**Product**
A battery-powered heavy-lift multirotor drone that carries slung cargo to masts, huts and work sites without road access. We are a service company and build our own field equipment, so our crews must repair it themselves.

**Load and flight**
- Slung payload: 150 kg rated, 200 kg at most
- Flight time with 150 kg: 20 minutes
- Hover draw with 150 kg: no more than 46 kW
- Our chargers serve 24-cell lithium packs, 89 V nominal
- Mass without payload: no more than 175 kg

**Size and handling**
- Span over turning rotors: no more than 5.2 m
- Packed, with nothing taken off: 2.3 x 2.0 m, 1.35 m high (our trailer)
- Two people set it up by hand in 10 minutes
- No battery that a person lifts weighs over 18 kg

**Load pick-up**
- Takes our sling ring: 10 mm steel rod, 50 mm inside
- Drops 200 kg within 2 s of the command; holds it if power fails

**Safety and environment**
- Survives a 3 g landing on one side, without payload
- IP54
- A stop control for the ground crew
- Live picture of the load, and obstacle warning ahead

**Volume and cost**
- 50 a year
- Complete build under €45,000, of which no more than €9,000 for the structure

**Shop and suppliers**
A general workshop with welding, sheet metal, plastics, printing and machining, plus the usual subcontractors for castings, composites, coatings, electronics and drive parts.

---

**1. Loads at the brief's limits**

- Rated flight: 175 + 150 = 325 kg, or 3,190 N. With 200 kg it is 3,680 N.
- Landing: 175 kg x 9.81 x 3 = 5,150 N on one skid.

**2. Eight rotors on six arms**

I take bought folding blades for a 1,510 mm propeller. By calculation it gives 400 N at 1,750 rpm for 27 N m, and 780 N at 2,400 rpm for 52 N m. Eight of them hover at 399 N each.

- Six single rotors at full thrust would lift only 6 x 780 / 3,680 = 1.27 times the weight with 200 kg, too little for gusts and steering.
- Eight single arms with the same tip gap would span 5,580 mm, over the limit.
- Four arms with four coaxial pairs fit, but every rotor then works in shared air. If a pair shares one disc's air, power goes as 4 x 2^1.5 = 11.3, against 4 + 2 x 2^1.5 = 9.7 with only two pairs.

So four arms carry one rotor and the two side arms carry a pair. Rotor axes lie 1,559 mm from the centre and from their neighbours. Tips clear by 49 mm, and the span is 4,628 mm.

**3. Torque, power and battery**

| Motion | Needed | Available |
|---|---|---|
| Rotor in free air, 150 kg | 27 N m | 35 N m continuous |
| Rotor in free air, 200 kg | 31 N m | 35 N m continuous |
| Rotor, full thrust | 52 N m | 70 N m peak |
| Load pin | 920 N | 1,500 N |
| Camera tilt, 10 mm off balance | 0.016 N m | 0.2 N m |

Direct-drive outrunners need no gearbox. Hover takes 8 x 27 N m x 183 rad/s = 39.5 kW at the shafts, or 46 kW at an assumed 86% efficiency. This leaves out the loss of the coaxial pairs.

Four packs of 89 V and 57 Ah hold 20.3 kWh, enough for 26 minutes at 46 kW. With the full loss of shared air, at 56 kW, they last 21.7 minutes; 50 Ah packs would last only 19. Each weighs about 17.7 kg; two double packs would weigh 35 kg each.

**4. Arms that hang for transport**

Arms folded upward would stand about 1.9 m high. Mine fold down by 100°, and the lowest motor stays about 75 mm off the ground. That sets the leg height.

The hinge pin lies 46 mm under the tube axis, so lift presses the joint faces together. A side arm at full thrust bends the joint by 2 x 780 N x 0.781 m = 1,220 N m. Over 78 mm from pin to top edge this is 15.6 kN, carried by the faces and a 12 mm pin. With the hinge on top, the latch would carry a force of that order. Here it holds only the arm's weight on the ground, up to three times over in a hard landing, and its undercut hook opens only while a hand lifts the arm. A 6 mm pin locks the arm both spread and folded.

**5. Metal tubes and a brace**

The arms are 50 mm tubes of 7075-T6, 2.5 mm thick, or 2 mm outboard on the single arms and 4 mm inboard on the side arms. Carbon tubes of the same section would save 4.0 kg, about 1% of take-off mass. The structure's price limit decides for metal.

Unbraced, a side arm with 2.5 mm walls would see about 430 MPa at its root clamp. With 4 mm it sees 1,560 N x 1.161 m / 6,160 mm³ = 294 MPa, even without the brace. A brace from a collar at 676 mm to the lower frame relieves that clamp. At the collar itself, 1,560 N x 0.865 m / 6,160 mm³ = 219 MPa remain. The outer tube sees 1,560 N x 0.697 m / 4,220 mm³ = 258 MPa where it leaves the fold. If the root clamp acted as a pivot, the brace would pull 8.0 kN; its rod ends are rated 10 kN.

The 30 mm side rail can't hold that pull. Its upward part, 6.2 kN, would give 6,200 N x 269 mm x 361 mm / 630 mm / 1,372 mm³ = 700 MPa. The rail bends first, so the root clamp keeps part of its moment, below the 294 MPa. The rail's share must be worked out from the stiffness of both, and the rail made thicker if it passes about 240 MPa, where 6061-T6 yields. Then this path needs a load test.

**6. A flat body and a separate frame below**

Two 4 mm phenolic plates, 100 mm apart, hold twelve split tube clamps and twenty posts. Routed sheet needs no mould, which also serves the price limit. Thin walls and ribs stand in slots.

The packs stand and the load hangs on a rectangle of 30 mm rails. The 40 x 50 x 2.5 mm load beam sees 2,000 N x 690 mm / 4 / 6,035 mm³ = 57 MPa.

Each leg is a 35 x 2 mm tube splayed 15°. Two legs share the hard landing, 2,575 N each. The sideways part, 666 N on 588 mm, gives 242 MPa, plus 12 MPa from thrust.

**7. A hook that needs power only to open**

The ring hangs on a pivoted hook whose nose rests on a 12 mm sliding pin. At 200 kg the pin carries at most 1,962 N x 28/53 = 1,040 N. With friction of 0.3 at the hook and both ends of the bush, drawing it takes about 920 N. The self-locking actuator frees the 6 mm overlap in 1 s at 6 mm/s. A solenoid would need a spring or current to hold.

**8. Current, leads and weather**

- Hover draws 46,000 / 89 = 517 A, or 56,000 / 89 = 629 A with the full loss of shared air. Each motor has a 160 A fuse and a pair of 16 mm² leads inside its arm. Loose turns in the tube feed the fold.
- Cable slots on the side arms lie on the tube's flanks, where lift bends it least. On single arms the slot is beyond the motor mount's clamp ring.
- A latching contactor cuts the motors. It must carry 629 A x (375 / 325)^1.5 = 780 A for a flight with 200 kg, so it is rated 800 A, and 930 A for 20 minutes. The draw reaches 780 x 89 / 74 = 938 A only as the packs run out; the 600 A size carries only 700 A for 20 minutes. Each paired motor draws 780 A x 1.41 / 9.7 = 113 A of this, and 113 x 89 / 74 = 136 A when the packs are down to 74 V. A 125 A fuse could blow there, so all eight are 160 A. The paired motors' leads need a heat test, and so do the 25 mm² pack leads, at 780 / 4 = 195 A each, and 234 A at 74 V. The stop button serves the ground crew with the rotors at rest; while they turn, two radio outputs together open the contactor, for the pilot or, on the ground, for the crew's hand-held sender.
- Gaskets, rubber covers, bungs and sealant in the seams (not drawn) close the body. Controllers are potted. The motor bells stay open for cooling.

**9. Making 50 a year**

- **Milled aluminium:** fold halves, clamps, mounts, hubs and sockets. Inside radii suit ordinary end mills, and fittings share the 30, 35 and 50 mm bores.
- **Sawn and drilled tube:** arms, legs, rails and skids.
- **Turned:** shafts, spacers, posts and load pin.
- **Routed laminate:** plates, walls and ribs, with cutter relief beside the tabs.
- **Bent 5052 sheet:** battery tray and pack stop. The tray's strap slots lie under 2 mm from its bends, so they are milled after bending.
- **Formed ASA:** the dome, with sloping sides for release.
- **Cut sheet:** rubber covers, gaskets and foam blade holders.
- **Bought:** blades, stators, magnet rings, bearings, controllers, packs, avionics, camera, radar, actuator, hand-held stop sender and fasteners.

**10. Assembly and service**

1. Build the load beam with its release, then the rails, legs and skids.
2. Add the tray and camera.
3. Fit contactor, busbars, posts and lower clamp halves to the bottom plate.
4. Lay in the inner arms with their leads and close the clamps.
5. Screw the body to the leg sockets and fit the braces.
6. Bond in walls and ribs; close the roof, hatch and dome.
7. Pin on the outer arms with their motors, then fit the propellers.
8. Slide in and strap the packs.

Legs and skids are only bolted, so a bent one can be changed. The hatch lifts with its leads on, to reach fuses and terminals.

**11. Check against the brief**

- **Payload:** to be tested. Calculated full thrust is 1.7 times the weight with 200 kg, before the loss of the lower rotors in their partners' wake. At 74 V the motors turn at only 32 x 74 = 2,370 rpm without load, so the thrust left near empty must be worked out. The side arms, braces and side rails need a load test first.
- **20 minutes and 46 kW:** the time is to be tested; the power is probably missed. With the full loss of shared air, power rises by 9.7 / 8. At 175 kg that means 56 kW, 4 x 89 V x 57 Ah / 56 kW = 21.7 minutes and about 38 N m on the paired motors, above their continuous rating. At 171 kg it means 55 kW and 22 minutes. Both times run the packs flat, so a landing reserve would cost some of them, and at 175 kg little is left for it. The paired motors' torque is missed: they need 31 x 1.41 = 44 N m continuous, for 200 kg, and have 35. That takes a longer stator with a taller bell and shaft, and the room for the folded propellers beside the braces must be worked out with it. Propellers that fill the 5.2 m span would still draw 56 x 1,510 / 1,700 = 50 kW, so I ask the buyer: is 56 kW acceptable, and what reserve must the 20 minutes leave?
- **89 V packs:** met, all four have 24 cells in series.
- **Mass, 175 kg:** to be weighed. The budget of 165 kg is missed: an estimate with metal tubes and the 57 Ah packs is nearer 164 kg without leads. 26 m of 16 mm² lead at 0.19 kg/m add 5 kg and the other leads about 2 kg, which makes 171 kg. The stronger motors, dampers and second release add more, and only about 4 kg is left for them.
- **Span, 5.2 m:** met, 4.63 m.
- **Packed size:** met, about 2.03 x 1.81 m and 1.20 m high, with blades on.
- **Battery lift:** to be weighed. A 50 Ah pack has 15.5 kg, so one of 57 Ah comes to about 15.5 x 57 / 50 = 17.7 kg, close under the limit.
- **Set-up in 10 minutes:** to be tested. Safe lowering is missed: the arms have no damper and are raised and lowered by hand. Each fold needs a damper, sized from the weighed arm, so that a slipped arm sinks slowly; a gas strut would take the weight off the latch's hook, which could then open with no hand under the arm. The damper's room between brace and blades must still be checked.
- **Sling ring:** met. The gap is 22 mm wide, with 14 mm above the hook, for the 10 mm rod; the hook's 12 x 16 mm section passes the 50 mm inside.
- **Release in 2 s:** 1 s calculated, to be tested under load. It holds without power. If the actuator hung on one converter alone and that failed, a snagged load could pull the drone down, so a change-over relay on the board lets the pilot switch it to the other converter. If both fed it at once, a short in its lead could starve the flight controller. If the actuator itself fails, the pin must be drawn by hand on the ground. In flight a snagged load then stays on, so a second release is needed, such as a cutter on the sling.
- **3 g landing:** to be tested. The leg reaches about 254 MPa; the joints need a drop test.
- **IP54:** to be tested. The open motors rely on potted windings.
- **Ground stop, camera and radar:** camera and radar met (one tilts straight down to the load, the other faces ahead), and the stop with a hand-held sender, whose lock must be tested. The button lies inside the ring of rotors, so it serves only with the rotors at rest. While they turn, the ground crew stops them by radio, with a sender that goes with each drone. The drone's radio obeys it only while the flight controller reports the drone on the ground; in flight, a press would drop the drone on them.
- **50 a year:** met in the choice of processes; no piece we make needs a casting or injection tool.
- **Repair by the crews:** to be tried. Legs, skids, braces, motors and propellers unbolt; arm tubes are bonded to their folds, so each half arm is changed whole.
- **Cost:** not costed. Metal tubes, phenolic plates and low tooling serve it, but the build and the structure must both be priced before release.

Two parts need watching. Forward flight may bend each hub by an estimated 107 N m, or 3.15 kN on bearings 34 mm apart. At a 9.95 kN rating that gives about 300 hours at 1,750 rpm if flown always at this worst case. The aluminium tubes also need regular crack inspection at the root clamps, collars and folds.

The stronger paired motors, the fold dampers and the second release are not in the model below yet. It must not be released without them, the sums for the side rails and for the thrust near empty, the prices, and the buyer's answers on the 56 kW and the reserve.

design.py (build123d, millimetres) builds the pieces and their assembly, and ends with product, the parts list, where each made piece names the folder of its shop programs. Its other words: bodies: what moves as one, the first standing still; joins: how the copies of a body hold; joints: a tree, each at 0 in the pose drawn; stops: copies that meet at the end of a range; springs: their two ends; cables: drawn only; order: each copy with the way it comes from, and how far; show: about six seconds of the product at work; beside: lies by the product; carries: the load of its use; yearly: how many are made in a year; spec: the ratings, loads, sizes and flows of such a product; drives: what moves each axis; tools: tool points with their payload; balances: it walks, flies, swims or balances. Part 1 of 4:

FILE: design.py
import math
from contextlib import contextmanager

from build123d import *


# Layout: x runs along the two coaxial arms, the nose is at -y
WHEELBASE = 3118
ROTOR_R = WHEELBASE / 2
ARMS = (0, 60, 120, 180, 240, 300)
TWIN_ARMS = (0, 180)
BAYS = (30, 90, 150, 210, 270, 330)  # half way between the arms
# arm, upper (1) or lower (-1), anticlockwise (1) or clockwise (-1), hub angle, lag of each blade
ROTORS = [(0, 1, 1, 66, (2, -2)), (0, -1, -1, 114, (1, 0)), (60, 1, 1, -29, (-1, 1)), (120, 1, -1, 21, (-3, 3)),
          (180, 1, -1, 106, (-2, 2)), (180, -1, 1, 62, (-2, 2)), (240, 1, 1, -39, (1, -1)), (300, 1, -1, 48, (-2, 1))]

# Screws and fits
PITCH = {3: 0.5, 4: 0.7, 5: 0.8, 6: 1, 8: 1.25, 10: 1.5}
CLEAR = {3: 3.4, 4: 4.5, 5: 5.5, 6: 6.6, 8: 9, 10: 11}
TAP_DRILL = {3: 2.5, 4: 3.3, 5: 4.2, 6: 5, 8: 6.8, 10: 8.5}
SNUG = {5: 5.2, 6: 6.2, 8: 8.2}  # holes in which a screw locates
BOND = 0.15  # play of a socket on a drawn tube
SEAT_PLAY = 0.08  # play of the bonded stator and magnet ring
PRESS = 0.02  # a dowel's hole is reamed under size
LEAD = 0.5  # lead-in chamfer

PLATE_FLAT, PLATE_CORNER, PLATE_T = 368, 405, 4
GAP = 100  # between the plates
CLAMP_RS, CLAMP_L, CLAMP_W, CLAMP_SCREW_X, CLAMP_SCREW_Y = (223, 378), 40, 80, 14, 34
CLAMP_SPLIT, CLAMP_RING_R, CLAMP_PILLAR, CLAMP_CROWN, CLAMP_LEDGE = 0.5, 29.5, 12, 30, 8
CLAMP_THREAD_OUT, CLAMP_THREAD_IN, CLAMP_STEM_CLEAR = 14, 18, 12
CLAMP_HEAD_HOLE = 11.5  # the screws that shut a clamp bear on metal, and their heads stand clear in the plate
POST_RS, POST_EXTRA_R, DOME_SCREW_R = (287, 355), 219, 146
POST_D, POST_THREAD = 10, 14
WALL_R, WALL_L, WALL_T, WALL_TAB_X = POST_RS[1] + POST_D / 2, 323, 2, 100  # each wall leans on a post and ends at two clamps
RIB_BAYS, RIB_R, RIB_L, RIB_TAB_X = (30, 150, 210, 330), 216, 124, 36
TAB_L, TAB_H, TAB_LEAD, SLOT_DEPTH = 30, 1.8, 0.8, 2
FLOOR_SLOT, ROOF_SLOT = (32, 2.2), (34, 4)  # the panels are bonded in the bottom plate, and the top plate drops over them with 1 mm of room
COVER_T, MAST_LEAD_AT = 2, (20, 37)  # rubber covers shut the body at the arms
HATCH_T, HATCH_FLAT, HATCH_CORNER_R = 2, 110, 15  # over the fuses and terminals; it carries the avionics and cools the radio
LAMP_AT, LAMP_SIZE = (16, 350), (10, 30, 6)
RADAR_BAY, RADAR_SIZE, RADAR_SCREW_X, RADAR_LEAD_X, RADAR_LEAD_D = 270, (96, 60, 22), 36, 20, 12
STOP_BAY, STOP_X, STOP_HOLE, STOP_TRAVEL = 330, 22, 16.2, 4

# Dome and antennas
DOME_BASE, DOME_TOP, DOME_RIM_R, DOME_RIM_FLAT, DOME_EAR_R, DOME_EDGE_R, RIM_SCREW_R = 118, 78, 141, 123, 8, 7, 130
DOME_H, DOME_T, DOME_RIM_T = 90, 2.35, 2.1  # formed from 3 mm sheet
GASKET_T, WASHER_D, WASHER_T = 2, 12, 1.6  # an M6 washer in each ear stops the squeeze at 20%
DOME_LEAN = math.degrees(math.atan2(DOME_BASE - DOME_TOP, DOME_H))
WHIP_FACES, WHIP_Z, WHIP_L, STUB_R, STUB_L = (60, 120), 56, 100, 392, 70
ANTENNA_HOLE = 6.6
SEAL_T, SEAL_FITTED = 1.5, 1.2  # under each whip
MAST_ARM, MAST_R, MAST_D, PUCK_D = 240, 428, 12, 62
MAST_L, MAST_STUD, PUCK_H = 142, 12, 18
ROD_X, ROD_D, ROD_L, ROD_PLUG_L, ROD_END_Y, ROD_BRACKET_Y, ROD_BRACKET_T = 418, 20, 340, 14, 372, 245, 12

TUBE_D = 50
INNER_WALL, TWIN_INNER_WALL, SINGLE_WALL, TWIN_WALL, TUBE_START, TUBE_PAST = 2.5, 4, 2, 2.5, 198, 80
FOLD_R, FOLD_L, FOLD_HEAD_L, FOLD_SCREW_X = 778, 84, 22, 54
FOLD_D, FOLD_W = 62, 60
FOLD_HEAD_H, FOLD_HEAD_R, FOLD_FLOOR, FOLD_BORE, LINER_BORE = 32, 6, 8, 42, 36
FOLD_ANGLE, HINGE_Z, HINGE_D, HINGE_LUG_R, FORK_W, KNUCKLE_W, HEEL_L = 100, -46, 12, 13, 30, 27.8, 21
SAFETY_D, SAFETY_R, SAFETY_LOBE_R, SAFETY_PULL = 6, 15, 7.5, 70  # under the hinge; it locks the arm both spread and folded
BUSH_D, BUSH_L, BUSH_FLANGE = 14, 12, 20  # flanged composite bush 12 x 14 x 12
LATCH_W, LATCH_END = 18, 84
LATCH_PLAY, LATCH_UNDERCUT = 0.1, 25  # the arm's weight draws the bar under the hook, so the latch opens only while a hand lifts the arm
LATCH_LIP, LATCH_NOSE, LATCH_RAMP = (2, 3), 10, 35  # the nose rides over the bar as the arm is raised
LATCH_Z, LATCH_PIVOT_X, LATCH_BAR_X, LATCH_PIN_D, LATCH_PIN_L, LATCH_LIFT, LATCH_TOP = 42, 13, -11, 8, 28, 17, 55
EAR_W, EAR_GAP, EAR_R = 29.6, 18.4, 8
SPRING_X, SPRING_D, SPRING_WIRE, SPRING_FOOT, SPRING_FITTED, SPRING_FREE, SPRING_SEAT = 31, 9, 1, 28, 14.5, 17, 10
COLLAR_R, COLLAR_L, COLLAR_D, COLLAR_BOSS, COLLAR_BOSS_W = 676, 36, 68, 40, 22
COLLAR_LUG_W, COLLAR_LUG_Z, COLLAR_SCREW_Z, COLLAR_SCREW_X, SLIT = 22, -46, -40, 9, 2
BRACE_D, BRACE_WALL, BRACE_THREAD, LONG_BRACE, SHORT_BRACE = 12, 3, 20, 432, 394
ROD_END_B, BRACE_FORK, BRACE_CHEEK, BRACE_BOLT_D, BRACE_BOLT_L = 12, 12.4, 5, 8, 20  # each M8 rod end lies in a fork, on a shoulder screw
COLLAR_FORK_ZS, LUG_T, LUG_D, LUG_REACH, LUG_EYE_R, LUG_FLOOR, BRACE_SWING = (13.5, 21), 31, 40, 34, 10, 20.5, 4.5
HOLDER_ROW, HOLDER_T, HOLDER_HEAD, HOLDER_STEM, HOLDER_SEAT, HOLDER_MOUTH = 9, 20, (190, 50), 56, (48, 90), 36  # foam blade holders for transport

# Motor mounts and controllers
MOUNT_TOP, MOUNT_T, MOUNT_L, MOUNT_W, MOUNT_RING_L, MOUNT_RING_D, MOUNT_NECK = 52, 7, 84, 86, 40, 62, 24
MOUNT_LUG_W, MOUNT_LUG_Z, MOUNT_SCREW_Z, MOUNT_SCREW_XS, MOUNT_PIN_X, RING_FLAT = 20, -44.5, -38.6, (-32, -11), -22, 30
MOUNT_PILOT_H, MOUNT_HOLE, MOUNT_ROOT_R = 2, 34, 5
ESC_L, ESC_W, ESC_CASE, ESC_FIN, ESC_SINGLE_X, ESC_TWIN_Y = 180, 86, 26, 14, -182, 83
ESC_SCREW_X, ESC_SCREW_Y, ESC_GLAND, ESC_LEADS = 66, 36, 8, (-22, -11, 0, 14, 24, 34)  # signal, minus, plus, phases
HANGER_T, HANGER_Z, HANGER_FOOT, BULKHEAD_WING = 10, -38, 9, 20
BULKHEAD_FLAT, BULKHEAD_SCREW_ANGLE = 30.5, 40  # a driver passes between motor and controller
SINGLE_EXIT, TWIN_EXIT = (40, 46, 32), (-163, 30, 26)  # cable slots: place, length, width; a single arm's lies beyond the mount, where the tube is unloaded

# Motor, with heights from the underside of its base
MOTOR_D = 160
BASE_FLOOR, BASE_RIM_H, BASE_RIM_R, BASE_SHOULDER_D, BASE_WEB, BASE_CARRIER_R, BASE_SPOKE = 3, 14, 77, 106, 12, 47, 12
TOWER_D, TOWER_H, TOWER_LIP_D, TOWER_LIP_T, MOTOR_SCREW_R, LEAD_NOTCH = 52, 58, 37, 3, 42, 30
BEARING_BORE, BEARING_D, BEARING_W, BEARING_CORNER, BEARING_ZS = 20, 42, 12, 0.6, (11, 45)  # 6004, sealed, with C3 clearance
BEARING_SEAT, BEARING_SLIDE, JOURNAL = BEARING_D - 0.02, BEARING_D + 0.03, BEARING_BORE + 0.01  # N7 with retaining compound, G7 and k5
WAVE_D, WAVE_BORE, WAVE_T, WAVE_H, WAVE_FITTED = 41.6, 35, 0.5, 2, 1.8  # preloads the upper bearing, which slides in its seat
CUP_D, CUP_BORE, CUP_WEB, CUP_HOLE = BEARING_D - 0.1, 38, 2, 26.6
CIRCLIP_D, CIRCLIP_T, CIRCLIP_GROOVE = 44.5, 1.75, 1.85  # DIN 472 42 x 1.75
STATOR_D, STATOR_BORE, STATOR_Z, STATOR_H, STATOR_TEETH, COIL_END = 145, 100, 24, 30, 36, 9
PHASE_D, PHASE_YS, PHASE_Z, PHASE_R = 7, (-9, 0, 9), 9, 84
YOKE_BORE, YOKE_Z, MAGNETS, AIR_GAP = 155, 16, 42, 0.7
BELL_Z, BELL_H, BELL_RIM_H, BELL_SKIRT, BELL_SKIRT_BORE, BELL_HUB_R, BELL_WINDOW_R, BELL_SPOKE = 67, 10, 3, 5, 149, 27, 72, 8
SHAFT_END, SHAFT_SHOULDER_D, SHAFT_FLANGE_D, SHAFT_FLANGE_T, SHAFT_THREAD = 11.3, 26, 50, 6, 18
SHAFT_ROOT_R, RELIEF_DEPTH, RELIEF_R = 2, 0.5, 2.5  # the propeller bends the shaft at every turn: a radius under the flange, a relief groove at the shoulder
RELIEF_RAMP, RELIEF_TURN, RELIEF_END_R = 30, 40, 0.5  # the groove falls by a ramp, rises through an angle, and ends inside the bearing's corner
SPIGOT_D, SPIGOT_TOP, BELL_SCREW_SINK = 16, 103, 5.5  # the spigot guides the bell 5 mm before its magnets reach the stator
LID_T, LID_SCREW_R = 1.5, 42

# Propeller; the carbon blades come from a propeller maker, in balanced pairs
PROP_D, BLADE_BOLT_R, HUB_R, HUB_END_R = 1510, 51, 25, 18
HUB_RISER, HUB_RISER_D, HUB_T, HUB_PLATE_T, HUB_SCREW_R, HUB_BORE_DEPTH = 17, 49, 8, 4, 19, 26
HUB_PILOT_D, HUB_PILOT_H = 22, 3.5  # the plate is located and screwed on a boss, and closes a fork round each blade
BLADE_ROOT_R, BLADE_ROOT_T, BLADE_HOLE, BLADE_WASHER_T, BLADE_EDGE, BLADE_CAMBER = 21, 14, 12.2, 2.5, 1, 0.045
BLADE_CONE = 3.5  # raked up, so that the spin eases the bending from lift
BLADE_FOLD = 119  # until the blade meets the hub's boss
# from the bolt, trailing edge, leading edge, pitch angle, thickness: 400 N at 1,750 rpm and 27 N m, 780 N at 2,400 rpm and 52 N m
BLADE_ROWS = [(0, -18, 18, 0, 12), (25, -19, 19, 0, 12), (50, -28, 27, 7, 11), (80, -41, 35, 15, 10), (125, -48, 39, 21, 9),
              (180, -48, 39, 20.5, 8), (250, -43, 39, 18.5, 7), (330, -37, 38, 16.5, 6.5), (410, -32, 37, 14.5, 6), (490, -27, 35, 13, 5),
              (560, -22, 32, 12, 4.5), (620, -18, 27, 11, 4), (670, -16, 22, 10, 3.5), (PROP_D / 2 - BLADE_BOLT_R, -13, 16, 9.5, 3)]
HUB_Z = BELL_Z + BELL_H + LID_T
HUB_BOSS = BLADE_ROOT_T + 2 * BLADE_WASHER_T
BLADE_Z = HUB_Z + HUB_RISER + HUB_T + HUB_BOSS / 2

# Lower frame
RAIL_D, SIDE_RAIL_X, SKID_L, SKID_CAP_D = 30, 345, 780, 46
RAIL_WALL, SKID_WALL, LEG_D, LEG_WALL, LEG_X, LEG_Y, LEG_SPLAY, LEG_REACH = 2.5, 2, 35, 2, 215, 184, 15, 956
RAIL_STATION, RAIL_OFFSET, NODE_W, NODE_H = 368, 37, 44, 40  # cross clamps on the legs
TEE_BACK, TEE_L, TEE_FLOOR, TEE_BOLT_X, TEE_R = 20, 60, 18, 42, 14
LEG_SOCKET_L, LEG_SOCKET_BLOCK, LEG_BOLT, LEG_FLANGE_L, LEG_FLANGE_T, LEG_SCREW_X, LEG_SCREW_Y = 72, 25, 50, 92, 9, 13, 37
BEAM_W, BEAM_H, BEAM_WALL, BEAM_R, BEAM_L, INSERT_L, INSERT_PLAY = 40, 50, 2.5, 2.8, 738, 48, 0.2
SLEEVE_D, SLEEVE_L = 12, BEAM_W + 0.1  # the bolts through the hollow beam clamp on sleeves
SADDLE_X, SADDLE_T, SADDLE_W = 130, 16, 40
TRAY_W, TRAY_L, TRAY_T, TRAY_LIP, TRAY_BEND_R = 364, 660, 2, 22, 2
PACK_SIZE, PACK_X, PACK_Y, PACK_PLUG_Y = (170, 260, 220), 88, 165, -98
PACK_GROOVE, PACK_WEDGE, PACK_WEDGE_Y = (20, 6), (20, 24, 3), 112  # a pack slides over the tray's bolts, and its wedge drops in when it is home
PACK_STOP_L, PACK_STOP_W, PACK_STOP_H, PACK_STOP_SCREW = 200, 2 * PACK_Y - PACK_SIZE[1], 20, (82, 24.5)
PLUG_SIZE, PLUG_NOSE, PLUG_LATCH = (56, 30, 18), (52, 26, 16), (12, 1.5, 8)
PACK_POLES = ((12, 0, 8), (-12, 0, 8), (0, 7, 4))  # place and size of the plus, minus and data contacts
CLIP_REACH, CLIP_Z = 12, 13  # cable clips on the tray's lips
STRAP_YS, STRAP_W, STRAP_T = (-220, -120, 120, 220), 25, 1.5
CAMERA_BAR_W, CAMERA_BAR_T, GIMBAL_SCREW, GIMBAL_TILT_Z = 56, 3, 18, -78

# Load release: the sling hangs on a hook whose nose rests on the pin. 200 kg put at most 1,100 N on the pin, and drawing it takes under 950 N
LOAD_PIN_D, LOAD_DROP, LOAD_STROKE, LOAD_PIN_TIP, LOAD_PIN_SHOULDER, LOAD_EYE_X, LOAD_BUSH_L = 12, 32, 10, -30, -71, -87, 25
LOAD_HEAD_D, LOAD_HEAD_L, LOAD_HEAD_BORE, LOAD_HEAD_DEPTH, LOAD_PIN_PLAY = 28, 25, 20.2, 19.2, 0.05
CLEVIS_XS, CLEVIS_GAP, CLEVIS_THROAT, CLEVIS_W, CLEVIS_BOTTOM, CLEVIS_FLARE = (-68, 33), 22, 26, 25, -12, (16, 30)
CHEEK_W, CLEVIS_TOP, CLEVIS_BOLTS = 54, 67, ((-28, 54), (12, 54))
HOOK_W, HOOK_R, HOOK_X, HOOK_Z, HOOK_NOSE_X, HOOK_PIN_D, HOOK_ANGLE = 12, 8, 22, 4, -36, 8, 90
HOOK_SLOT, HOOK_ROOF, HOOK_HOLE = HOOK_W + 0.4, HOOK_Z + HOOK_R + 0.5, HOOK_PIN_D + 0.1
ACTUATOR_L, ANCHOR_T, ANCHOR_FORK, ANCHOR_FORK_W, ANCHOR_TOP, ANCHOR_BOLT_ZS = 115, 20, 20.2, 34, 77, (45, 68)
ANCHOR_X = LOAD_EYE_X - ACTUATOR_L - LOAD_STROKE

# Power and avionics, with heights from the bottom plate or the hatch
MINUS_R, MINUS_Z, PLUS_R, PLUS_Z = 88, 25, 70, 60
BUS_W, BUS_T, BUS_NECK, BUS_HEAD_Y, BUS_HEAD, BUS_OPENING = 18, 5, 40, 100, (92, 20), 56
# one lug for each rotor; the lower ring is the wider and its screws lie beside the upper lugs, so that a key reaches them
PLUS_ANGLES, MINUS_ANGLES = (8, -8, 56, 124, 188, 172, 236, 304), (20, -20, 43, 137, 200, 160, 223, 317)
FEED_XS, FEED_TAPS, TERMINAL_Y, SENSOR_Y, SENSOR_SCREW_X = (-36.5, -19.5, 19.5, 36.5), ((-13, 36), (13, 36)), 14, 76, 7
LOW_INSULATORS, TALL_INSULATORS = ((MINUS_R, 30), (MINUS_R, 150), (MINUS_R, 270)), ((48, 30), (48, 150), (48, 90))
CONTACTOR_SCREW_X, CONVERTER_AT, CONVERTER_SIZE, CONVERTER_SCREW = 24, ((-290, 76), (290, 76)), (70, 56, 28), (28, 21)
PRECHARGE_X, PRECHARGE_SIZE, TAB_T = 31, (14, 36, 14), 1
LEAD_HOLES, SERVICE_HOLES, GROMMET_HOLE = ((-28, -174), (28, -174), (-28, 174), (28, 174)), ((140, -44), (-140, 44)), 40
PACK_GRIPS, SERVICE_GRIPS = ((-8.5, 0, 10.2), (8.5, 0, 10.2), (0, 12, 4.2)), ((0, -5, 4.2), (0, 5, 3.2))  # holes in the grommets
ENTRY_SLOT, ENTRY_Y = (140, 24), 8
DECK_AT, DECK_SIZE, DAMPER_AT, DAMPER_D, DAMPER_H = (-32, 50), (96, 48, 3), (42, 18), 12, 15  # 100 g on four gel mounts: 16 Hz, against blades that pass at 40 to 80
BOARD_SIZE, BOARD_Y, STANDOFF_H = (156, 72, 1.6), -44, 10
BOARD_HOLES = [(x, y) for x in (-73, 0, 73) for y in (-31, 31)]
SOCKETS = {**{f"motor {n}": (x, 30) for n, x in enumerate((43, 32, 21, -10, -32, -43, -21, 10), 1)},
           **{f"pack {n}": (x, 30) for n, x in enumerate((54, -54, -63, 63), 1)},
           "power 1": (-72, 17), "power 2": (-64, 17), "pilot 1": (-50, 17), "pilot 2": (-32, 17), "sensor": (-17, 17), "radar": (-6, 17), "camera": (8, 17),
           "stop": (24, 17), "coil": (39, 17), "precharge": (52, 17), "radio": (65, 17), "video": (8, 8),
           "supply 1": (-32, -27), "supply 2": (-16, -27), "release": (54, -27)}  # on the board
POWER_D, PACK_LEAD_D, SUPPLY_D, SIGNAL_D, THIN_D = 8.5, 10, 5, 4, 3  # 16 mm2, 25 mm2, 2 x 1.5 mm2, screened pairs, coax and single cores
# where each lead passes the hatch, and its diameter
HATCH_GRIPS = {**{name: (x, 15, SIGNAL_D) for name, (x, _) in SOCKETS.items() if name.startswith(("motor", "pack"))},
              **{name: (SOCKETS[name][0], 1, SIGNAL_D) for name in ("radar", "camera", "stop", "coil")},
              **{name: (SOCKETS[name][0], 1, THIN_D) for name in ("sensor", "precharge")},
              **{name: (SOCKETS[name][0], 8, d) for name, d in (("supply 1", SUPPLY_D), ("supply 2", SUPPLY_D), ("release", SIGNAL_D))},
              **{f"antenna {k}": (x, 8, THIN_D) for k, x in enumerate((16, 27, 36, 46))}, "puck": (-4, 8, SIGNAL_D), "lamp": (4, 8, THIN_D)}
# where the signal, minus and plus leads of a rotor lie in its arm; those of a lower rotor lie opposite
SINGLE_LANES, TWIN_LANES = ((7, -3, SIGNAL_D), (5, 7, POWER_D), (-5, 7, POWER_D)), ((10.5, 0, SIGNAL_D), (5, -5, POWER_D), (5, 5, POWER_D))
PILOT_SIZE, RADIO_AT, RADIO_SIZE, UNIT_SCREW_X = (70, 42, 22), (52, 48), (48, 42, 18), 16
PILOT_PORTS = {"pilot 1": (-26, -15, 16), "pilot 2": (-26, -5, 16), "power 1": (-26, 5, 6), "power 2": (-26, 15, 6),
               "puck": (26, -15, 11), "lamp": (26, -5, 8), "link": (26, 10, 11)}  # place and width
RADIO_PORTS = {"link": (-14, 10, 11), "video": (0, 10, 8), "radio": (14, 10, 12)}

FLOOR_Z = SKID_CAP_D / 2 + LEG_REACH * math.cos(math.radians(LEG_SPLAY)) + PLATE_T  # the bottom plate's upper face
ARM_Z = FLOOR_Z + GAP / 2
ROOF_Z = FLOOR_Z + GAP + PLATE_T  # the top plate's upper face

UP = (Align.CENTER, Align.CENTER, Align.MIN)
DOWN = (Align.CENTER, Align.CENTER, Align.MAX)
X, Y, Z = Vector(1, 0, 0), Vector(0, 1, 0), Vector(0, 0, 1)


def polar(r, angle):
    return (r * math.cos(math.radians(angle)), r * math.sin(math.radians(angle)))


def corners(x, y):
    return [(x, y), (-x, -y), (x, -y), (-x, y)]


def seat(point, normal=Z):
    """A place whose z stands out of a face."""
    return Location(Plane(origin=point, z_dir=normal))


def listed(vector):
    return [round(v, 5) + 0.0 for v in vector]


def spot(place, *point):
    return (place * Pos(*point)).position


def heading(place, way=Z):
    return listed(spot(place, *way) - place.position)


def on_arm(angle, r):
    return Rot(0, 0, angle) * Pos(r, 0, ARM_Z)


def tangent(centre, r, point, side):
    """Where a line from point touches a circle."""
    dx, dy = point[0] - centre[0], point[1] - centre[1]
    x, y = polar(r, math.degrees(math.atan2(dy, dx) + side * math.acos(r / math.hypot(dx, dy))))
    return (centre[0] + x, centre[1] + y)


def outline(*points):
    """A polygon through points that may run either way round."""
    area = sum(a[0] * b[1] - b[0] * a[1] for a, b in zip(points, points[1:] + points[:1]))
    return points if area > 0 else points[::-1]


def drilled(d, depth):
    Cylinder(d / 2, depth, align=DOWN, mode=Mode.SUBTRACT)


def tapped(m, depth):
    drilled(m, depth)
    drilled(TAP_DRILL[m], depth + 3 * PITCH[m])


def lead_in(d):
    Cone(d / 2 - LEAD, d / 2 + LEAD, 2 * LEAD, align=DOWN, mode=Mode.SUBTRACT)


def bored(d, depth):
    drilled(d, depth)
    lead_in(d)


def turned(*profile):
    """A solid about z from (diameter, z) corners."""
    with BuildPart() as p:
        with BuildSketch(Plane.XZ):
            Polygon(*outline(*[(d / 2, z) for d, z in profile]), align=None)
        revolve(axis=Axis.Z)
    return p.part


def sectors(inner, outer, spoke, first, radius):
    """Six windows between spokes."""
    with BuildSketch(mode=Mode.PRIVATE) as s:
        Circle(outer)
        Circle(inner, mode=Mode.SUBTRACT)
        for angle in (0, 60, 120):
            Rectangle(3 * outer, spoke, rotation=first + angle, mode=Mode.SUBTRACT)
        fillet(s.vertices(), radius)
    return s.sketch


def link_outline(r0, r1, reach):
    """Two circles and their tangents, along x."""
    slant = math.degrees(math.acos((r0 - r1) / reach))
    (x0, y0), (x1, y1) = polar(r0, slant), polar(r1, slant)
    with BuildSketch(mode=Mode.PRIVATE) as s:
        with BuildLine():
            Line((x0, -y0), (reach + x1, -y1))
            ThreePointArc((reach + x1, -y1), (reach + r1, 0), (reach + x1, y1))
            Line((reach + x1, y1), (x0, y0))
            ThreePointArc((x0, y0), (-r0, 0), (x0, -y0))
        make_face()
    return s.sketch


def near(sketch, *points):
    """The corners of a sketch that lie nearest to these points."""
    return [sketch.vertices().sort_by_distance((*point, 0))[0] for point in points]


# Hole patterns
CLAMP_SCREWS = corners(CLAMP_SCREW_X, CLAMP_SCREW_Y)  # the first two pass through a half, the others are tapped in it
CLAMP_FRAMES = [Rot(0, 0, arm) * Pos(r, 0) for arm in ARMS for r in CLAMP_RS]
ARM_PEGS = [polar(CLAMP_RS[0], arm) for arm in ARMS]  # a screw from below stands in each tube, and sets its roll and reach before it is clamped
OUTER_POSTS = [polar(r, bay) for bay in BAYS for r in POST_RS] + [(0, POST_EXTRA_R), (0, -POST_EXTRA_R)]
DOME_SCREWS = [polar(DOME_SCREW_R, bay) for bay in BAYS]
RIM_SCREWS = [polar(RIM_SCREW_R, face) for face in (240, 300)]
POSTS = OUTER_POSTS + DOME_SCREWS
TAB_SLOTS = ([Rot(0, 0, bay) * Pos(WALL_R + WALL_T / 2, x) * Rot(0, 0, 90) for bay in BAYS for x in (-WALL_TAB_X, WALL_TAB_X)]
             + [Rot(0, 0, bay) * Pos(RIB_R + x, 0) for bay in RIB_BAYS for x in (-RIB_TAB_X, RIB_TAB_X)])
LEG_SCREWS = [(x + dx, y + dy) for x, y in corners(LEG_X, LEG_Y) for dx, dy in corners(LEG_SCREW_X, LEG_SCREW_Y)]
INSULATORS = [polar(*at) for at in LOW_INSULATORS + TALL_INSULATORS]
CONTACTOR_SCREWS = [(-CONTACTOR_SCREW_X, 0), (CONTACTOR_SCREW_X, 0)]
CONVERTER_SCREWS = [(x + dx, y + dy) for x, y in CONVERTER_AT for dx, dy in corners(*CONVERTER_SCREW)[:2]]
UNIT_HOLES = [(-UNIT_SCREW_X, 0), (UNIT_SCREW_X, 0)]
RADIO_SCREWS = [(RADIO_AT[0] + x, RADIO_AT[1]) for x, _ in UNIT_HOLES]
DAMPERS = [(DECK_AT[0] + x, DECK_AT[1] + y) for x, y in corners(*DAMPER_AT)]
STANDOFFS = [(x, y + BOARD_Y) for x, y in BOARD_HOLES]
MOTOR_SCREWS = [polar(MOTOR_SCREW_R, angle) for angle in (60, 120, 240, 300)]
HUB_SCREWS = [polar(HUB_SCREW_R, angle) for angle in (30, 150, 210, 330)]
BELL_SCREWS = [(0, HUB_SCREW_R), (0, -HUB_SCREW_R)]
LID_SCREWS = [(0, LID_SCREW_R), (0, -LID_SCREW_R)]
BLADE_BOLTS = [(BLADE_BOLT_R, 0), (-BLADE_BOLT_R, 0)]
WHIP_SEATS = [Rot(0, 0, face) * Pos(DOME_BASE - WHIP_Z * math.tan(math.radians(DOME_LEAN)), 0, WHIP_Z) * Rot(0, 90 - DOME_LEAN, 0) for face in WHIP_FACES]
LEG_TOPS = [Rot(0, 0, turn) * Pos(x, LEG_Y, FLOOR_Z - PLATE_T) * Rot(LEG_SPLAY, 0, 0) for turn in (0, 180) for x in (LEG_X, -LEG_X)]
_, RAIL_Y, RAIL_Z = (LEG_TOPS[0] * Pos(0, RAIL_OFFSET, -RAIL_STATION)).position
TRAY_BOLTS = [(x, y) for y in (-RAIL_Y, RAIL_Y) for x in (-SADDLE_X, SADDLE_X)]
TRAY_Z = RAIL_Z + BEAM_H / 2
LOAD_Z = RAIL_Z - BEAM_H / 2 - LOAD_DROP
BALL_REACH = COLLAR_BOSS + BRACE_FORK / 2


def brace_ends(angle):
    """The collar and the lug of an arm; the collar is rolled until its bolt is square to the brace."""
    collar = on_arm(angle, COLLAR_R) * Rot(0, 0, 180 if angle in (120, 300) else 0)
    roll = 0
    for _ in range(12):
        ball = spot(collar * Rot(roll, 0, 0), 0, BALL_REACH, 0)
        if angle in TWIN_ARMS:
            rail, normal = Vector(math.copysign(SIDE_RAIL_X, ball.X), ball.Y, RAIL_Z), Y * math.copysign(1, ball.Y)
        else:
            rail, normal = Vector(ball.X, math.copysign(RAIL_Y, ball.Y), RAIL_Z), X * math.copysign(1, ball.X)
        roll = math.degrees(math.atan2((rail - ball).dot(Vector(heading(collar, Y))), ball.Z - RAIL_Z))
    return collar * Rot(roll, 0, 0), Location(Plane(rail, x_dir=ball - rail, z_dir=normal))


BRACE_ENDS = {angle: brace_ends(angle) for angle in ARMS}


# Body

def body_plate(inner_face, heads, screws, slot):
    with BuildPart() as p:
        with BuildSketch() as s:
            RegularPolygon(PLATE_FLAT, 6, major_radius=False)
            RegularPolygon(PLATE_CORNER, 6, major_radius=False, rotation=30, mode=Mode.INTERSECT)
            fillet(s.vertices(), 6)
            for d, places in ((CLAMP_HEAD_HOLE, heads), (CLEAR[6], screws)):
                with Locations(*CLAMP_FRAMES), Locations(*places):
                    Circle(d / 2, mode=Mode.SUBTRACT)
            with Locations(*POSTS):
                Circle(CLEAR[5] / 2, mode=Mode.SUBTRACT)
        extrude(amount=PLATE_T)
        with BuildSketch(Plane.XY.offset(inner_face)):
            with Locations(*TAB_SLOTS):
                RectangleRounded(*slot, 1)
        extrude(amount=SLOT_DEPTH, both=True, mode=Mode.SUBTRACT)
    return p.part


def make_top_plate():
    with BuildPart() as p:
        add(body_plate(0, CLAMP_SCREWS[:2], CLAMP_SCREWS[2:], ROOF_SLOT))
        with BuildSketch() as s:
            RegularPolygon(HATCH_FLAT, 6, major_radius=False, rotation=30)
            fillet(s.vertices(), HATCH_CORNER_R)
            with Locations(*CLAMP_FRAMES):
                Circle(CLEAR[6] / 2)
            with Locations((STUB_R, 0), (-STUB_R, 0)):
                Circle(ANTENNA_HOLE / 2)
            with Locations(LAMP_AT):
                Circle(CLEAR[4] / 2)
        extrude(amount=PLATE_T, mode=Mode.SUBTRACT)
    return p.part


def make_bottom_plate():
    with BuildPart() as p:
        add(body_plate(PLATE_T, CLAMP_SCREWS[2:], CLAMP_SCREWS[:2], FLOOR_SLOT))
        with BuildSketch():
            for d, places in ((CLEAR[6], LEG_SCREWS + INSULATORS + ARM_PEGS), (CLEAR[5], CONTACTOR_SCREWS), (CLEAR[4], CONVERTER_SCREWS), (GROMMET_HOLE, LEAD_HOLES + SERVICE_HOLES)):
                with Locations(*places):
                    Circle(d / 2)
        extrude(amount=PLATE_T, mode=Mode.SUBTRACT)
    return p.part


def tabbed_panel(length, tab_x, holes=(), windows=()):
    with BuildPart() as p:
        with BuildSketch() as s:
            Rectangle(length, GAP)
            with Locations((-tab_x, 0), (tab_x, 0)):
                Rectangle(TAB_L, GAP + 2 * TAB_H)
                with Locations(*corners(TAB_L / 2 + 2, GAP / 2)):
                    Circle(2, mode=Mode.SUBTRACT)  # relief for the cutter
            chamfer([v for v in s.vertices() if abs(v.Y) > GAP / 2 + TAB_LEAD], TAB_LEAD)
            for x, d in holes:
                with Locations((x, 0)):
                    Circle(d / 2, mode=Mode.SUBTRACT)
            for x in windows:
                with Locations((x, 0)):
                    RectangleRounded(44, 72, 10, mode=Mode.SUBTRACT)
        extrude(amount=WALL_T)
    return p.part


def make_side_wall():
    return tabbed_panel(WALL_L, WALL_TAB_X)


def make_radar_wall():
    return tabbed_panel(WALL_L, WALL_TAB_X, [(-RADAR_SCREW_X, CLEAR[4]), (RADAR_SCREW_X, CLEAR[4]), (RADAR_LEAD_X, RADAR_LEAD_D)])


def make_switch_wall():
    return tabbed_panel(WALL_L, WALL_TAB_X, [(STOP_X, STOP_HOLE)])


def make_rib():
    return tabbed_panel(RIB_L, RIB_TAB_X, windows=(-28, 28))


def cover(*leads):
    with BuildPart() as p:
        with BuildSketch():
            Rectangle(CLAMP_W, GAP)
            Circle((TUBE_D + BOND) / 2, mode=Mode.SUBTRACT)
            for at in leads:
                with Locations(at):
                    Circle(SIGNAL_D / 2, mode=Mode.SUBTRACT)
        extrude(amount=COVER_T)
    return p.part


def make_corner_cover():
    return cover()


def make_mast_cover():
    return cover(MAST_LEAD_AT)


def make_post():
    with BuildPart() as p:
        Cylinder(POST_D / 2, GAP, align=UP)
        chamfer(p.edges().filter_by(GeomType.CIRCLE), LEAD)
        with Locations(seat((0, 0, GAP)), seat((0, 0, 0), -Z)):
            tapped(5, POST_THREAD)
    return p.part


def make_root_clamp():
    top, pillar_y = GAP / 2, CLAMP_W / 2 - CLAMP_PILLAR
    with BuildPart() as p:
        with BuildSketch(Plane.YZ):
            with Locations((0, (top + CLAMP_SPLIT) / 2)):
                Rectangle(CLAMP_W, top - CLAMP_SPLIT)
            Circle(TUBE_D / 2, mode=Mode.SUBTRACT)
        extrude(amount=CLAMP_L / 2, both=True)
        with BuildSketch(Plane.YZ) as windows:
            Rectangle(2 * pillar_y, top + 10, align=(Align.CENTER, Align.MIN))
            Rectangle(CLAMP_PILLAR, 3 * top, mode=Mode.SUBTRACT)
            with Locations(Rot(0, 0, -90)):
                Circle(CLAMP_RING_R, mode=Mode.SUBTRACT)
            fillet([v for v in windows.vertices() if v.Y < top], 5.5)
        extrude(amount=CLAMP_L / 2, both=True, mode=Mode.SUBTRACT)
        with BuildSketch(Plane.XY.offset(CLAMP_LEDGE)):  # leaves four pillars
            with Locations((0, CLAMP_W / 2), (0, -CLAMP_W / 2)):
                RectangleRounded(CLAMP_L - 2 * CLAMP_PILLAR, 2 * CLAMP_PILLAR + 2, 5.5)
        extrude(amount=top, mode=Mode.SUBTRACT)
        with BuildSketch(Plane.XY.offset(CLAMP_CROWN)):  # leaves the middle stem
            Rectangle(CLAMP_L, 2 * CLAMP_PILLAR)
            Rectangle(CLAMP_PILLAR, 3 * CLAMP_PILLAR, mode=Mode.SUBTRACT)
        extrude(amount=top, mode=Mode.SUBTRACT)
        with Locations(*[(x, y, top) for x, y in CLAMP_SCREWS[:2]]):
            drilled(CLEAR[6], top)
        with Locations(*[(x, y, top) for x, y in CLAMP_SCREWS[2:]]):
            drilled(TAP_DRILL[6], top)
            drilled(6, CLAMP_THREAD_OUT)
        with Locations(*[seat((x, y, CLAMP_SPLIT), -Z) for x, y in CLAMP_SCREWS[2:]]):
            drilled(6, CLAMP_THREAD_IN)
        with Locations((0, 0, top)):
            drilled(6, top)
            drilled(CLEAR[6], CLAMP_STEM_CLEAR)
    return p.part


def dome_form(wall):
    """The dome's faceted body, or with a wall the room inside it."""
    lean = math.radians(DOME_LEAN)
    inset = wall / math.cos(lean)
    with BuildPart(mode=Mode.PRIVATE) as p:
        with BuildSketch():
            RegularPolygon(DOME_BASE - inset, 6, major_radius=False, rotation=30)
        with BuildSketch(Plane.XY.offset(DOME_H - wall)):
            RegularPolygon(DOME_TOP - inset + wall * math.tan(lean), 6, major_radius=False, rotation=30)
        loft()
        fillet(p.edges().filter_by(lambda e: e.center().Z > 1), DOME_EDGE_R - wall)
    return p.part


def dome_rim(rim_hole=CLEAR[3]):
    with BuildSketch(mode=Mode.PRIVATE) as s:
        Circle(DOME_RIM_R)
        Rectangle(2 * DOME_RIM_FLAT, 3 * DOME_RIM_R, mode=Mode.INTERSECT)
        with Locations(*DOME_SCREWS):
            Circle(DOME_EAR_R)
        fillet([v for v in s.vertices() if DOME_RIM_R - 5 < math.hypot(v.X, v.Y) < DOME_RIM_R + 1], 4)
        for d, places in ((CLEAR[5], DOME_SCREWS), (rim_hole, RIM_SCREWS)):
            with Locations(*places):
                Circle(d / 2, mode=Mode.SUBTRACT)
    return s.sketch


def make_dome():
    with BuildPart() as p:
        extrude(dome_rim(), amount=DOME_RIM_T)
        add(dome_form(0))
        add(dome_form(DOME_T), mode=Mode.SUBTRACT)
        with Locations(*WHIP_SEATS):
            Cylinder(ANTENNA_HOLE / 2, 4 * DOME_T, mode=Mode.SUBTRACT)
    return p.part


def make_dome_gasket():
    with BuildPart() as p:
        with BuildSketch():
            add(dome_rim())
            RegularPolygon(DOME_BASE - 6, 6, major_radius=False, rotation=30, mode=Mode.SUBTRACT)
            with Locations(*DOME_SCREWS):
                Circle(WASHER_D / 2, mode=Mode.SUBTRACT)
        extrude(amount=GASKET_T)
    return p.part


def make_hatch():
    with BuildPart() as p:
        with BuildSketch():
            add(dome_rim(3))
            with Locations((0, ENTRY_Y)):
                SlotOverall(*ENTRY_SLOT, mode=Mode.SUBTRACT)
            for d, places in ((CLEAR[4], DAMPERS), (CLEAR[3], STANDOFFS + RADIO_SCREWS)):
                with Locations(*places):
                    Circle(d / 2, mode=Mode.SUBTRACT)
        extrude(amount=HATCH_T)
    return p.part


def make_mast():
    root = 8 - 1.6
    return turned((0, -MAST_STUD), (6, -MAST_STUD), (8, 1 - MAST_STUD), (8, -3), (root, -3), (root, 0), (MAST_D, 0), (MAST_D, MAST_L),
                  (root, MAST_L), (root, MAST_L + 3), (8, MAST_L + 3), (8, MAST_L + MAST_STUD - 1), (6, MAST_L + MAST_STUD), (0, MAST_L + MAST_STUD))


# Tubes lie along x. Holes: (place on the skin, the way that it faces, diameter, depth)

def wall_holes(d, xs, ways, size):
    return [(X * x + way * d / 2, way, size, 6) for x in xs for way in ways]


def cross_holes(d, xs, way, size=SNUG[5]):
    return [(X * x + way * d / 2, way, size, d + 1) for x in xs]


def tube(d, wall, start, end, holes, slots=()):
    with BuildPart() as p:
        with BuildSketch(Plane.YZ.offset(start)):
            Circle(d / 2)
            Circle(d / 2 - wall, mode=Mode.SUBTRACT)
        extrude(amount=end - start)
        for at, way, size, depth in holes:
            with Locations(seat(at + way, way)):
                drilled(size, depth + 1)
        for (x, length, width), way in slots:
            with BuildSketch(Plane(origin=X * x, x_dir=X, z_dir=way)):
                SlotOverall(length, width)
            extrude(amount=d, mode=Mode.SUBTRACT)
    return p.part


def slanted(angle):
    return Vector(0, *polar(1, angle))


def lug_hole(rail, angle):
    lug = rail.inverse() * BRACE_ENDS[angle][1]
    return cross_holes(RAIL_D, [lug.position.X], Vector(heading(lug, Y)))


OUTER_START = FOLD_R + FOLD_FLOOR - ROTOR_R
FOLD_HOLES = wall_holes(TUBE_D, [FOLD_R + FOLD_SCREW_X - ROTOR_R], (Y, -Y), SNUG[5])
HANGER_XS = (ESC_SINGLE_X - ESC_SCREW_X, ESC_SINGLE_X + ESC_SCREW_X)
BULKHEAD_XS = (-ESC_SCREW_X, ESC_SCREW_X)
BULKHEAD_WAY = slanted(BULKHEAD_SCREW_ANGLE)
COLLAR_WAYS = [Vector(heading(Rot(0, 0, -angle) * BRACE_ENDS[angle][0], -Y)) for angle in ARMS[:3]]  # the way of a collar's screw, by its arm; the first is for the twin arms
CORNER_W = RAIL_D + 7
# diameter, wall, start, end, holes; the inner tube is measured from the fold, the outer ones from the rotor
INNER_HOLES = wall_holes(TUBE_D, [CLAMP_RS[0] - FOLD_R], [-Z], SNUG[6]) + wall_holes(TUBE_D, [-FOLD_SCREW_X], (Y, -Y), SNUG[5])
COLLAR_HOLES = wall_holes(TUBE_D, [COLLAR_R - FOLD_R], COLLAR_WAYS, SNUG[5])
INNER_TUBE = (TUBE_D, INNER_WALL, TUBE_START - FOLD_R, -FOLD_FLOOR, INNER_HOLES + COLLAR_HOLES[1:])
TWIN_INNER_TUBE = (TUBE_D, TWIN_INNER_WALL, TUBE_START - FOLD_R, -FOLD_FLOOR - 2.5, INNER_HOLES + COLLAR_HOLES[:1])  # ends short of the fold liner's lip
SINGLE_TUBE = (TUBE_D, SINGLE_WALL, OUTER_START, TUBE_PAST,
               FOLD_HOLES + wall_holes(TUBE_D, [MOUNT_PIN_X], [Y], SNUG[5]) + wall_holes(TUBE_D, HANGER_XS, (Y, -Y), SNUG[5]))
TWIN_TUBE = (TUBE_D, TWIN_WALL, OUTER_START, TUBE_PAST,
             FOLD_HOLES + wall_holes(TUBE_D, [MOUNT_PIN_X, -MOUNT_PIN_X], [Y], SNUG[5]) + wall_holes(TUBE_D, BULKHEAD_XS, (BULKHEAD_WAY, -BULKHEAD_WAY), SNUG[5]))
LEG = (LEG_D, LEG_WALL, TEE_FLOOR, LEG_REACH - TEE_FLOOR, cross_holes(LEG_D, [LEG_BOLT, RAIL_STATION, LEG_REACH - TEE_BOLT_X], Z))
SKID = (RAIL_D, SKID_WALL, -SKID_L / 2, SKID_L / 2, cross_holes(RAIL_D, [-LEG_X, LEG_X], Z))
CROSS_RAIL = (RAIL_D, RAIL_WALL, -SIDE_RAIL_X - CORNER_W / 2, SIDE_RAIL_X + CORNER_W / 2,
              cross_holes(RAIL_D, [-SIDE_RAIL_X, -SADDLE_X, SADDLE_X, SIDE_RAIL_X], Z) + cross_holes(RAIL_D, [-LEG_X, LEG_X], slanted(90 + LEG_SPLAY))
              + lug_hole(Pos(0, RAIL_Y, RAIL_Z), 60) + lug_hole(Pos(0, RAIL_Y, RAIL_Z), 120))
SIDE_RAIL_END = math.floor(2 * (RAIL_Y - TEE_FLOOR)) / 2
SIDE_RAIL = (RAIL_D, RAIL_WALL, -SIDE_RAIL_END, SIDE_RAIL_END,
             cross_holes(RAIL_D, [0], Z) + cross_holes(RAIL_D, [TEE_BOLT_X - RAIL_Y, RAIL_Y - TEE_BOLT_X], Y)
             + lug_hole(Pos(SIDE_RAIL_X, 0, RAIL_Z) * Rot(0, 0, 90), 0))


def make_inner_tube():
    return tube(*INNER_TUBE)


def make_twin_inner_tube():
    return tube(*TWIN_INNER_TUBE)


def make_single_tube():
    return tube(*SINGLE_TUBE, [(SINGLE_EXIT, -Z)])


def make_twin_tube():
    return tube(*TWIN_TUBE, [(TWIN_EXIT, Y), (TWIN_EXIT, -Y)])


def make_leg():
    return tube(*LEG)


def make_skid():
    return tube(*SKID)


def make_cross_rail():
    return tube(*CROSS_RAIL)


def make_side_rail():
    return tube(*SIDE_RAIL)


def brace(length):
    with BuildPart() as p:
        Cylinder(BRACE_D / 2, length)
        Hole(BRACE_D / 2 - BRACE_WALL)
        with Locations(seat((0, 0, length / 2)), seat((0, 0, -length / 2), -Z)):
            tapped(8, BRACE_THREAD)
    return p.part


def make_long_brace():
    return brace(LONG_BRACE)


def make_short_brace():
    return brace(SHORT_BRACE)


# Fold: the origin lies on the tube's axis in the joint face. Lift presses the faces together above the pin.

SAFETY_HOLES = [(x, HINGE_Z + z) for x, z in (polar(SAFETY_R, -90), polar(SAFETY_R, FOLD_ANGLE - 90))]  # in the knuckle: spread and folded


def fold_half(way, ear_x):
    with BuildPart(mode=Mode.PRIVATE) as p:
        with BuildSketch(Plane.YZ) as head:
            Rectangle(FOLD_W, 2 * FOLD_HEAD_H)
            fillet(head.vertices().group_by(Axis.Y)[-1] if way < 0 else head.vertices(), FOLD_HEAD_R)
        extrude(amount=way * FOLD_HEAD_L)
        with BuildSketch(Plane.YZ):
            Circle(FOLD_D / 2)
            Rectangle(FOLD_W, 2 * FOLD_D, mode=Mode.INTERSECT)
        extrude(amount=way * FOLD_L)
        with BuildSketch(Plane.XZ):  # ears for the latch
            with Locations((ear_x, LATCH_Z)):
                Circle(EAR_R)
                Rectangle(2 * EAR_R, LATCH_Z - FOLD_HEAD_H, align=(Align.CENTER, Align.MAX))
        extrude(amount=EAR_W / 2, both=True)
        with Locations((0, 0, FOLD_HEAD_H)):
            Box(2 * FOLD_L, EAR_GAP, FOLD_L, align=UP, mode=Mode.SUBTRACT)
        with Locations(seat((way * FOLD_L, 0, 0), X * way)):
            bored(TUBE_D + BOND, FOLD_L - FOLD_FLOOR)
        with Locations(seat((0, 0, 0), X * -way)):
            bored(FOLD_BORE, FOLD_L)
        with Locations(seat((way * FOLD_SCREW_X, FOLD_W / 2, 0), Y)):
            drilled(5, FOLD_W)
        with Locations(seat((ear_x, EAR_W / 2, LATCH_Z), Y)):
            drilled(LATCH_PIN_D - PRESS, EAR_W)
    return p.part


def make_fold_root():
    pin, lock, back, front = (0, HINGE_Z), SAFETY_HOLES[0], (-FOLD_HEAD_L, -FOLD_HEAD_H), (0, -FOLD_HEAD_H)
    with BuildPart() as p:
        add(fold_half(-1, LATCH_BAR_X))
        with BuildSketch(Plane.XZ):
            Polygon(*outline(back, tangent(lock, SAFETY_LOBE_R, back, 1), lock, front), align=None)
            with Locations(Pos(*pin) * Rot(0, 0, -90)):
                add(link_outline(HINGE_LUG_R, SAFETY_LOBE_R, SAFETY_R))
        extrude(amount=FOLD_W / 2, both=True)
        with Locations((0, 0, -FOLD_HEAD_H)):
            Box(FOLD_L, FORK_W, FOLD_L, align=DOWN, mode=Mode.SUBTRACT)
        for d, z in ((HINGE_D, HINGE_Z), (SNUG[SAFETY_D], lock[1])):
            with Locations(seat((0, FOLD_W / 2, z), Y)):
                bored(d, FOLD_W)
    return p.part


def make_fold_socket():
    pin, back, front = (0, HINGE_Z), (FOLD_HEAD_L, -FOLD_HEAD_H), (0, -FOLD_HEAD_H)
    # the heel lands under the root's head when the arm is folded
    heel = [tuple((Pos(0, HINGE_Z) * Rot(0, 0, FOLD_ANGLE) * Pos(-x, -FOLD_HEAD_H - HINGE_Z)).position)[:2] for x in (2, HEEL_L)]
    with BuildPart() as p:
        add(fold_half(1, LATCH_PIVOT_X))
        with BuildSketch(Plane.XZ):
            with BuildLine():
                Polyline((FOLD_HEAD_L, HINGE_Z), back, front, pin, tangent(pin, HINGE_LUG_R, heel[0], -1), *heel, tangent(pin, FOLD_HEAD_L, heel[1], 1))
                RadiusArc(tangent(pin, FOLD_HEAD_L, heel[1], 1), (FOLD_HEAD_L, HINGE_Z), -FOLD_HEAD_L)
            make_face()
            with Locations(pin):
                Circle(HINGE_LUG_R)
                Rectangle(3, HINGE_LUG_R, align=(Align.MAX, Align.MIN))  # a flat where the cutter runs out
            with Locations(*SAFETY_HOLES):
                Circle(SNUG[SAFETY_D] / 2, mode=Mode.SUBTRACT)
        extrude(amount=KNUCKLE_W / 2, both=True)
        with Locations(*[seat((0, side * KNUCKLE_W / 2, HINGE_Z), Y * side) for side in (1, -1)]):
            bored(BUSH_D, KNUCKLE_W)
        with Locations((SPRING_X, 0, SPRING_FOOT)):
            Cylinder(SPRING_SEAT / 2, 5, align=UP, mode=Mode.SUBTRACT)
    return p.part


def make_latch():
    throat, low = LATCH_Z + LATCH_PIN_D / 2, LATCH_Z - LATCH_LIP[1]  # the spring holds the hook down on the bar
    lip = LATCH_PIVOT_X - math.sqrt((LATCH_PIVOT_X - LATCH_BAR_X + LATCH_PIN_D / 2 + LATCH_PLAY) ** 2 - LATCH_LIP[1] ** 2)
    catch = (lip - (throat - low) * math.tan(math.radians(LATCH_UNDERCUT)), throat)
    nose = (lip - LATCH_LIP[0] - LATCH_NOSE, low + LATCH_NOSE * math.tan(math.radians(LATCH_RAMP)))
    brow, dip = (nose[0] + 3, LATCH_TOP), (LATCH_END - 30, LATCH_TOP - 3)
    lift = math.radians(LATCH_LIFT)
    tail = LATCH_Z + ((LATCH_END - LATCH_PIVOT_X) * math.sin(lift) + FOLD_D / 2 - LATCH_Z) / math.cos(lift)  # lands on the sleeve when pressed
    with BuildPart() as p:
        with BuildSketch(Plane.XZ) as s:
            Polygon(nose, (lip - LATCH_LIP[0], low), (lip, low), catch, (-4, throat), (3, FOLD_HEAD_H), (6, FOLD_HEAD_H),
                    (LATCH_PIVOT_X + 2, LATCH_Z - EAR_R), (LATCH_END, tail), (LATCH_END, tail + 5), dip, (0, LATCH_TOP), brow, align=None)
            fillet(near(s, catch, (-4, throat)), 3.5)
            fillet(near(s, dip), 20)
            fillet(near(s, nose, brow, (LATCH_END, tail + 5)), 2)
            with Locations((LATCH_PIVOT_X, LATCH_Z)):
                Circle(LATCH_PIN_D / 2 + 0.025, mode=Mode.SUBTRACT)
        extrude(amount=LATCH_W / 2, both=True)
        with Locations((SPRING_X, 0, SPRING_FOOT + SPRING_FITTED)):
            drilled(SPRING_SEAT, 10)
    return p.part


def make_latch_spring():
    with BuildPart() as p:
        Cylinder(SPRING_D / 2, SPRING_FITTED, align=UP)
        Hole(SPRING_D / 2 - SPRING_WIRE)
    return p.part


def pinch(xs, width, z):
    """Screw holes across a clamp's slit."""
    with Locations(*[seat((x, width / 2, z), Y) for x in xs]):
        drilled(5, width)
        drilled(CLEAR[5], width / 2)
    Box(4 * TUBE_D, SLIT, TUBE_D, align=DOWN, mode=Mode.SUBTRACT)


BRACE_BOLT_TOP = BRACE_FORK / 2 + BRACE_CHEEK  # from the middle of a fork to the screw's head

def collar_outline():
    with BuildSketch(mode=Mode.PRIVATE) as s:
        Circle(COLLAR_D / 2)
        Rectangle(COLLAR_LUG_W, -COLLAR_LUG_Z, align=(Align.CENTER, Align.MAX))
        fillet(near(s, (COLLAR_LUG_W / 2, -COLLAR_D / 2), (-COLLAR_LUG_W / 2, -COLLAR_D / 2)), 4.5)
        edge = [(COLLAR_BOSS, side * COLLAR_BOSS_W / 2) for side in (-1, 1)]
        Polygon((0, 0), tangent((0, 0), COLLAR_D / 2, edge[0], -1), *edge, tangent((0, 0), COLLAR_D / 2, edge[1], 1), align=None)
    return s.sketch


def collar_bore():
    with Locations(*[seat((side * COLLAR_L / 2, 0, 0), X * side) for side in (1, -1)]):
        bored(TUBE_D + BOND, COLLAR_L)
    pinch((-COLLAR_SCREW_X, COLLAR_SCREW_X), COLLAR_LUG_W, COLLAR_SCREW_Z)


def brace_bolt_hole(depth):
    """The shoulder bears in both cheeks of the fork."""
    drilled(BRACE_BOLT_D, BRACE_BOLT_L)
    drilled(6, depth)


def make_mast_collar():
    with BuildPart() as p:
        with BuildSketch(Plane.YZ):
            add(collar_outline())
        extrude(amount=COLLAR_L / 2, both=True)
        collar_bore()
        with Locations(seat((0, COLLAR_BOSS, 0), Y)):
            drilled(8, COLLAR_BOSS)
    return p.part


def make_brace_collar():
    outer, (roof, top) = BALL_REACH + BRACE_BOLT_TOP, COLLAR_FORK_ZS
    with BuildPart() as p:
        with BuildSketch(Plane.YZ) as s:
            add(collar_outline())
            with Locations((0, -COLLAR_BOSS_W / 2)):
                Rectangle(outer, top + COLLAR_BOSS_W / 2, align=(Align.MIN, Align.MIN))
            fillet(near(s, (outer, top), (TUBE_D / 2, top)), 8.5)
            with Locations((BALL_REACH, 0)):
                SlotOverall(2 * roof, BRACE_FORK, rotation=90, mode=Mode.SUBTRACT)
                Rectangle(BRACE_FORK, roof, align=(Align.CENTER, Align.MAX), mode=Mode.SUBTRACT)
            with Locations((-RING_FLAT, 0)):
                Rectangle(COLLAR_D, COLLAR_D, align=(Align.MAX, Align.CENTER), mode=Mode.SUBTRACT)
        extrude(amount=COLLAR_L / 2, both=True)
        collar_bore()
        with Locations(seat((0, outer, 0), Y)):
            brace_bolt_hole(outer)
        with Locations(seat((0, -RING_FLAT, 0), -Y)):
            drilled(5, RING_FLAT)
    return p.part


def make_brace_lug():
    with BuildPart() as p:
        with BuildSketch(Plane.XY.offset(BRACE_BOLT_TOP)):
            add(link_outline(LUG_D / 2, LUG_EYE_R, LUG_REACH))
            Rectangle(4 * LUG_D, CORNER_W, mode=Mode.INTERSECT)
        extrude(amount=-LUG_T)
        with Locations((LUG_FLOOR, 0)):
            Box(LUG_D, LUG_D, BRACE_FORK, align=(Align.MIN, Align.CENTER, Align.CENTER), mode=Mode.SUBTRACT)
        with Locations(seat((0, 0, BRACE_BOLT_TOP)), seat((0, 0, BRACE_BOLT_TOP - LUG_T), -Z)):
            bored(RAIL_D + BOND, LUG_T)
        with Locations((LUG_REACH, 0, BRACE_BOLT_TOP)):
            brace_bolt_hole(LUG_T)
        with Locations(seat((0, CORNER_W / 2, 0), Y)):
            drilled(SNUG[5], CORNER_W)
    return p.part


# Arm tip: the origin lies on the tube's axis

def make_motor_mount():
    under, start = MOUNT_TOP - MOUNT_T, -MOUNT_L / 2
    with BuildPart() as p:
        with BuildSketch(Plane.YZ.offset(start)) as s:
            Circle(MOUNT_RING_D / 2)
            Rectangle(2 * RING_FLAT, 2 * MOUNT_RING_D, mode=Mode.INTERSECT)
            Rectangle(MOUNT_NECK, under, align=(Align.CENTER, Align.MIN))
            Rectangle(MOUNT_LUG_W, -MOUNT_LUG_Z, align=(Align.CENTER, Align.MAX))
            with Locations((0, under + MOUNT_T / 2)):
                Rectangle(MOUNT_W, MOUNT_T)
            fillet(near(s, *[(side * w / 2, z) for side in (1, -1) for w, z in ((MOUNT_NECK, under), (MOUNT_NECK, RING_FLAT), (MOUNT_LUG_W, -RING_FLAT))]), 5.5)
        extrude(amount=MOUNT_RING_L + MOUNT_ROOT_R)
        with BuildSketch(Plane.XZ):  # the ring's end runs into the overhanging plate with a radius
            with Locations((start + MOUNT_RING_L, under)):
                RectangleRounded(MOUNT_L, 2 * MOUNT_TOP, MOUNT_ROOT_R, align=(Align.MIN, Align.MAX))
        extrude(amount=MOUNT_W, both=True, mode=Mode.SUBTRACT)
        with Locations((0, 0, under)):
            Box(MOUNT_L, MOUNT_W, MOUNT_T, align=UP)
        fillet(p.edges().filter_by(Axis.Z).filter_by(lambda e: abs(e.center().Y) > MOUNT_W / 2 - 1 and abs(e.center().X) > MOUNT_L / 2 - 1), 10)
        with Locations((0, 0, MOUNT_TOP)):  # pilot for the motor's bore
            Cylinder(BEARING_D / 2 - 0.03, MOUNT_PILOT_H, align=UP)
        chamfer(p.edges().group_by(Axis.Z)[-1], LEAD)
        with Locations((0, 0, MOUNT_TOP)):
            Cylinder(MOUNT_HOLE / 2, MOUNT_PILOT_H, align=UP, mode=Mode.SUBTRACT)
            with Locations(*MOTOR_SCREWS):
                drilled(CLEAR[6], MOUNT_T)
        with Locations(seat((start, 0, 0), -X)):
            bored(TUBE_D + BOND, MOUNT_RING_L)
        with Locations(seat((MOUNT_PIN_X, RING_FLAT, 0), Y)):
            drilled(5, RING_FLAT)
        pinch(MOUNT_SCREW_XS, MOUNT_LUG_W, MOUNT_SCREW_Z)
    return p.part
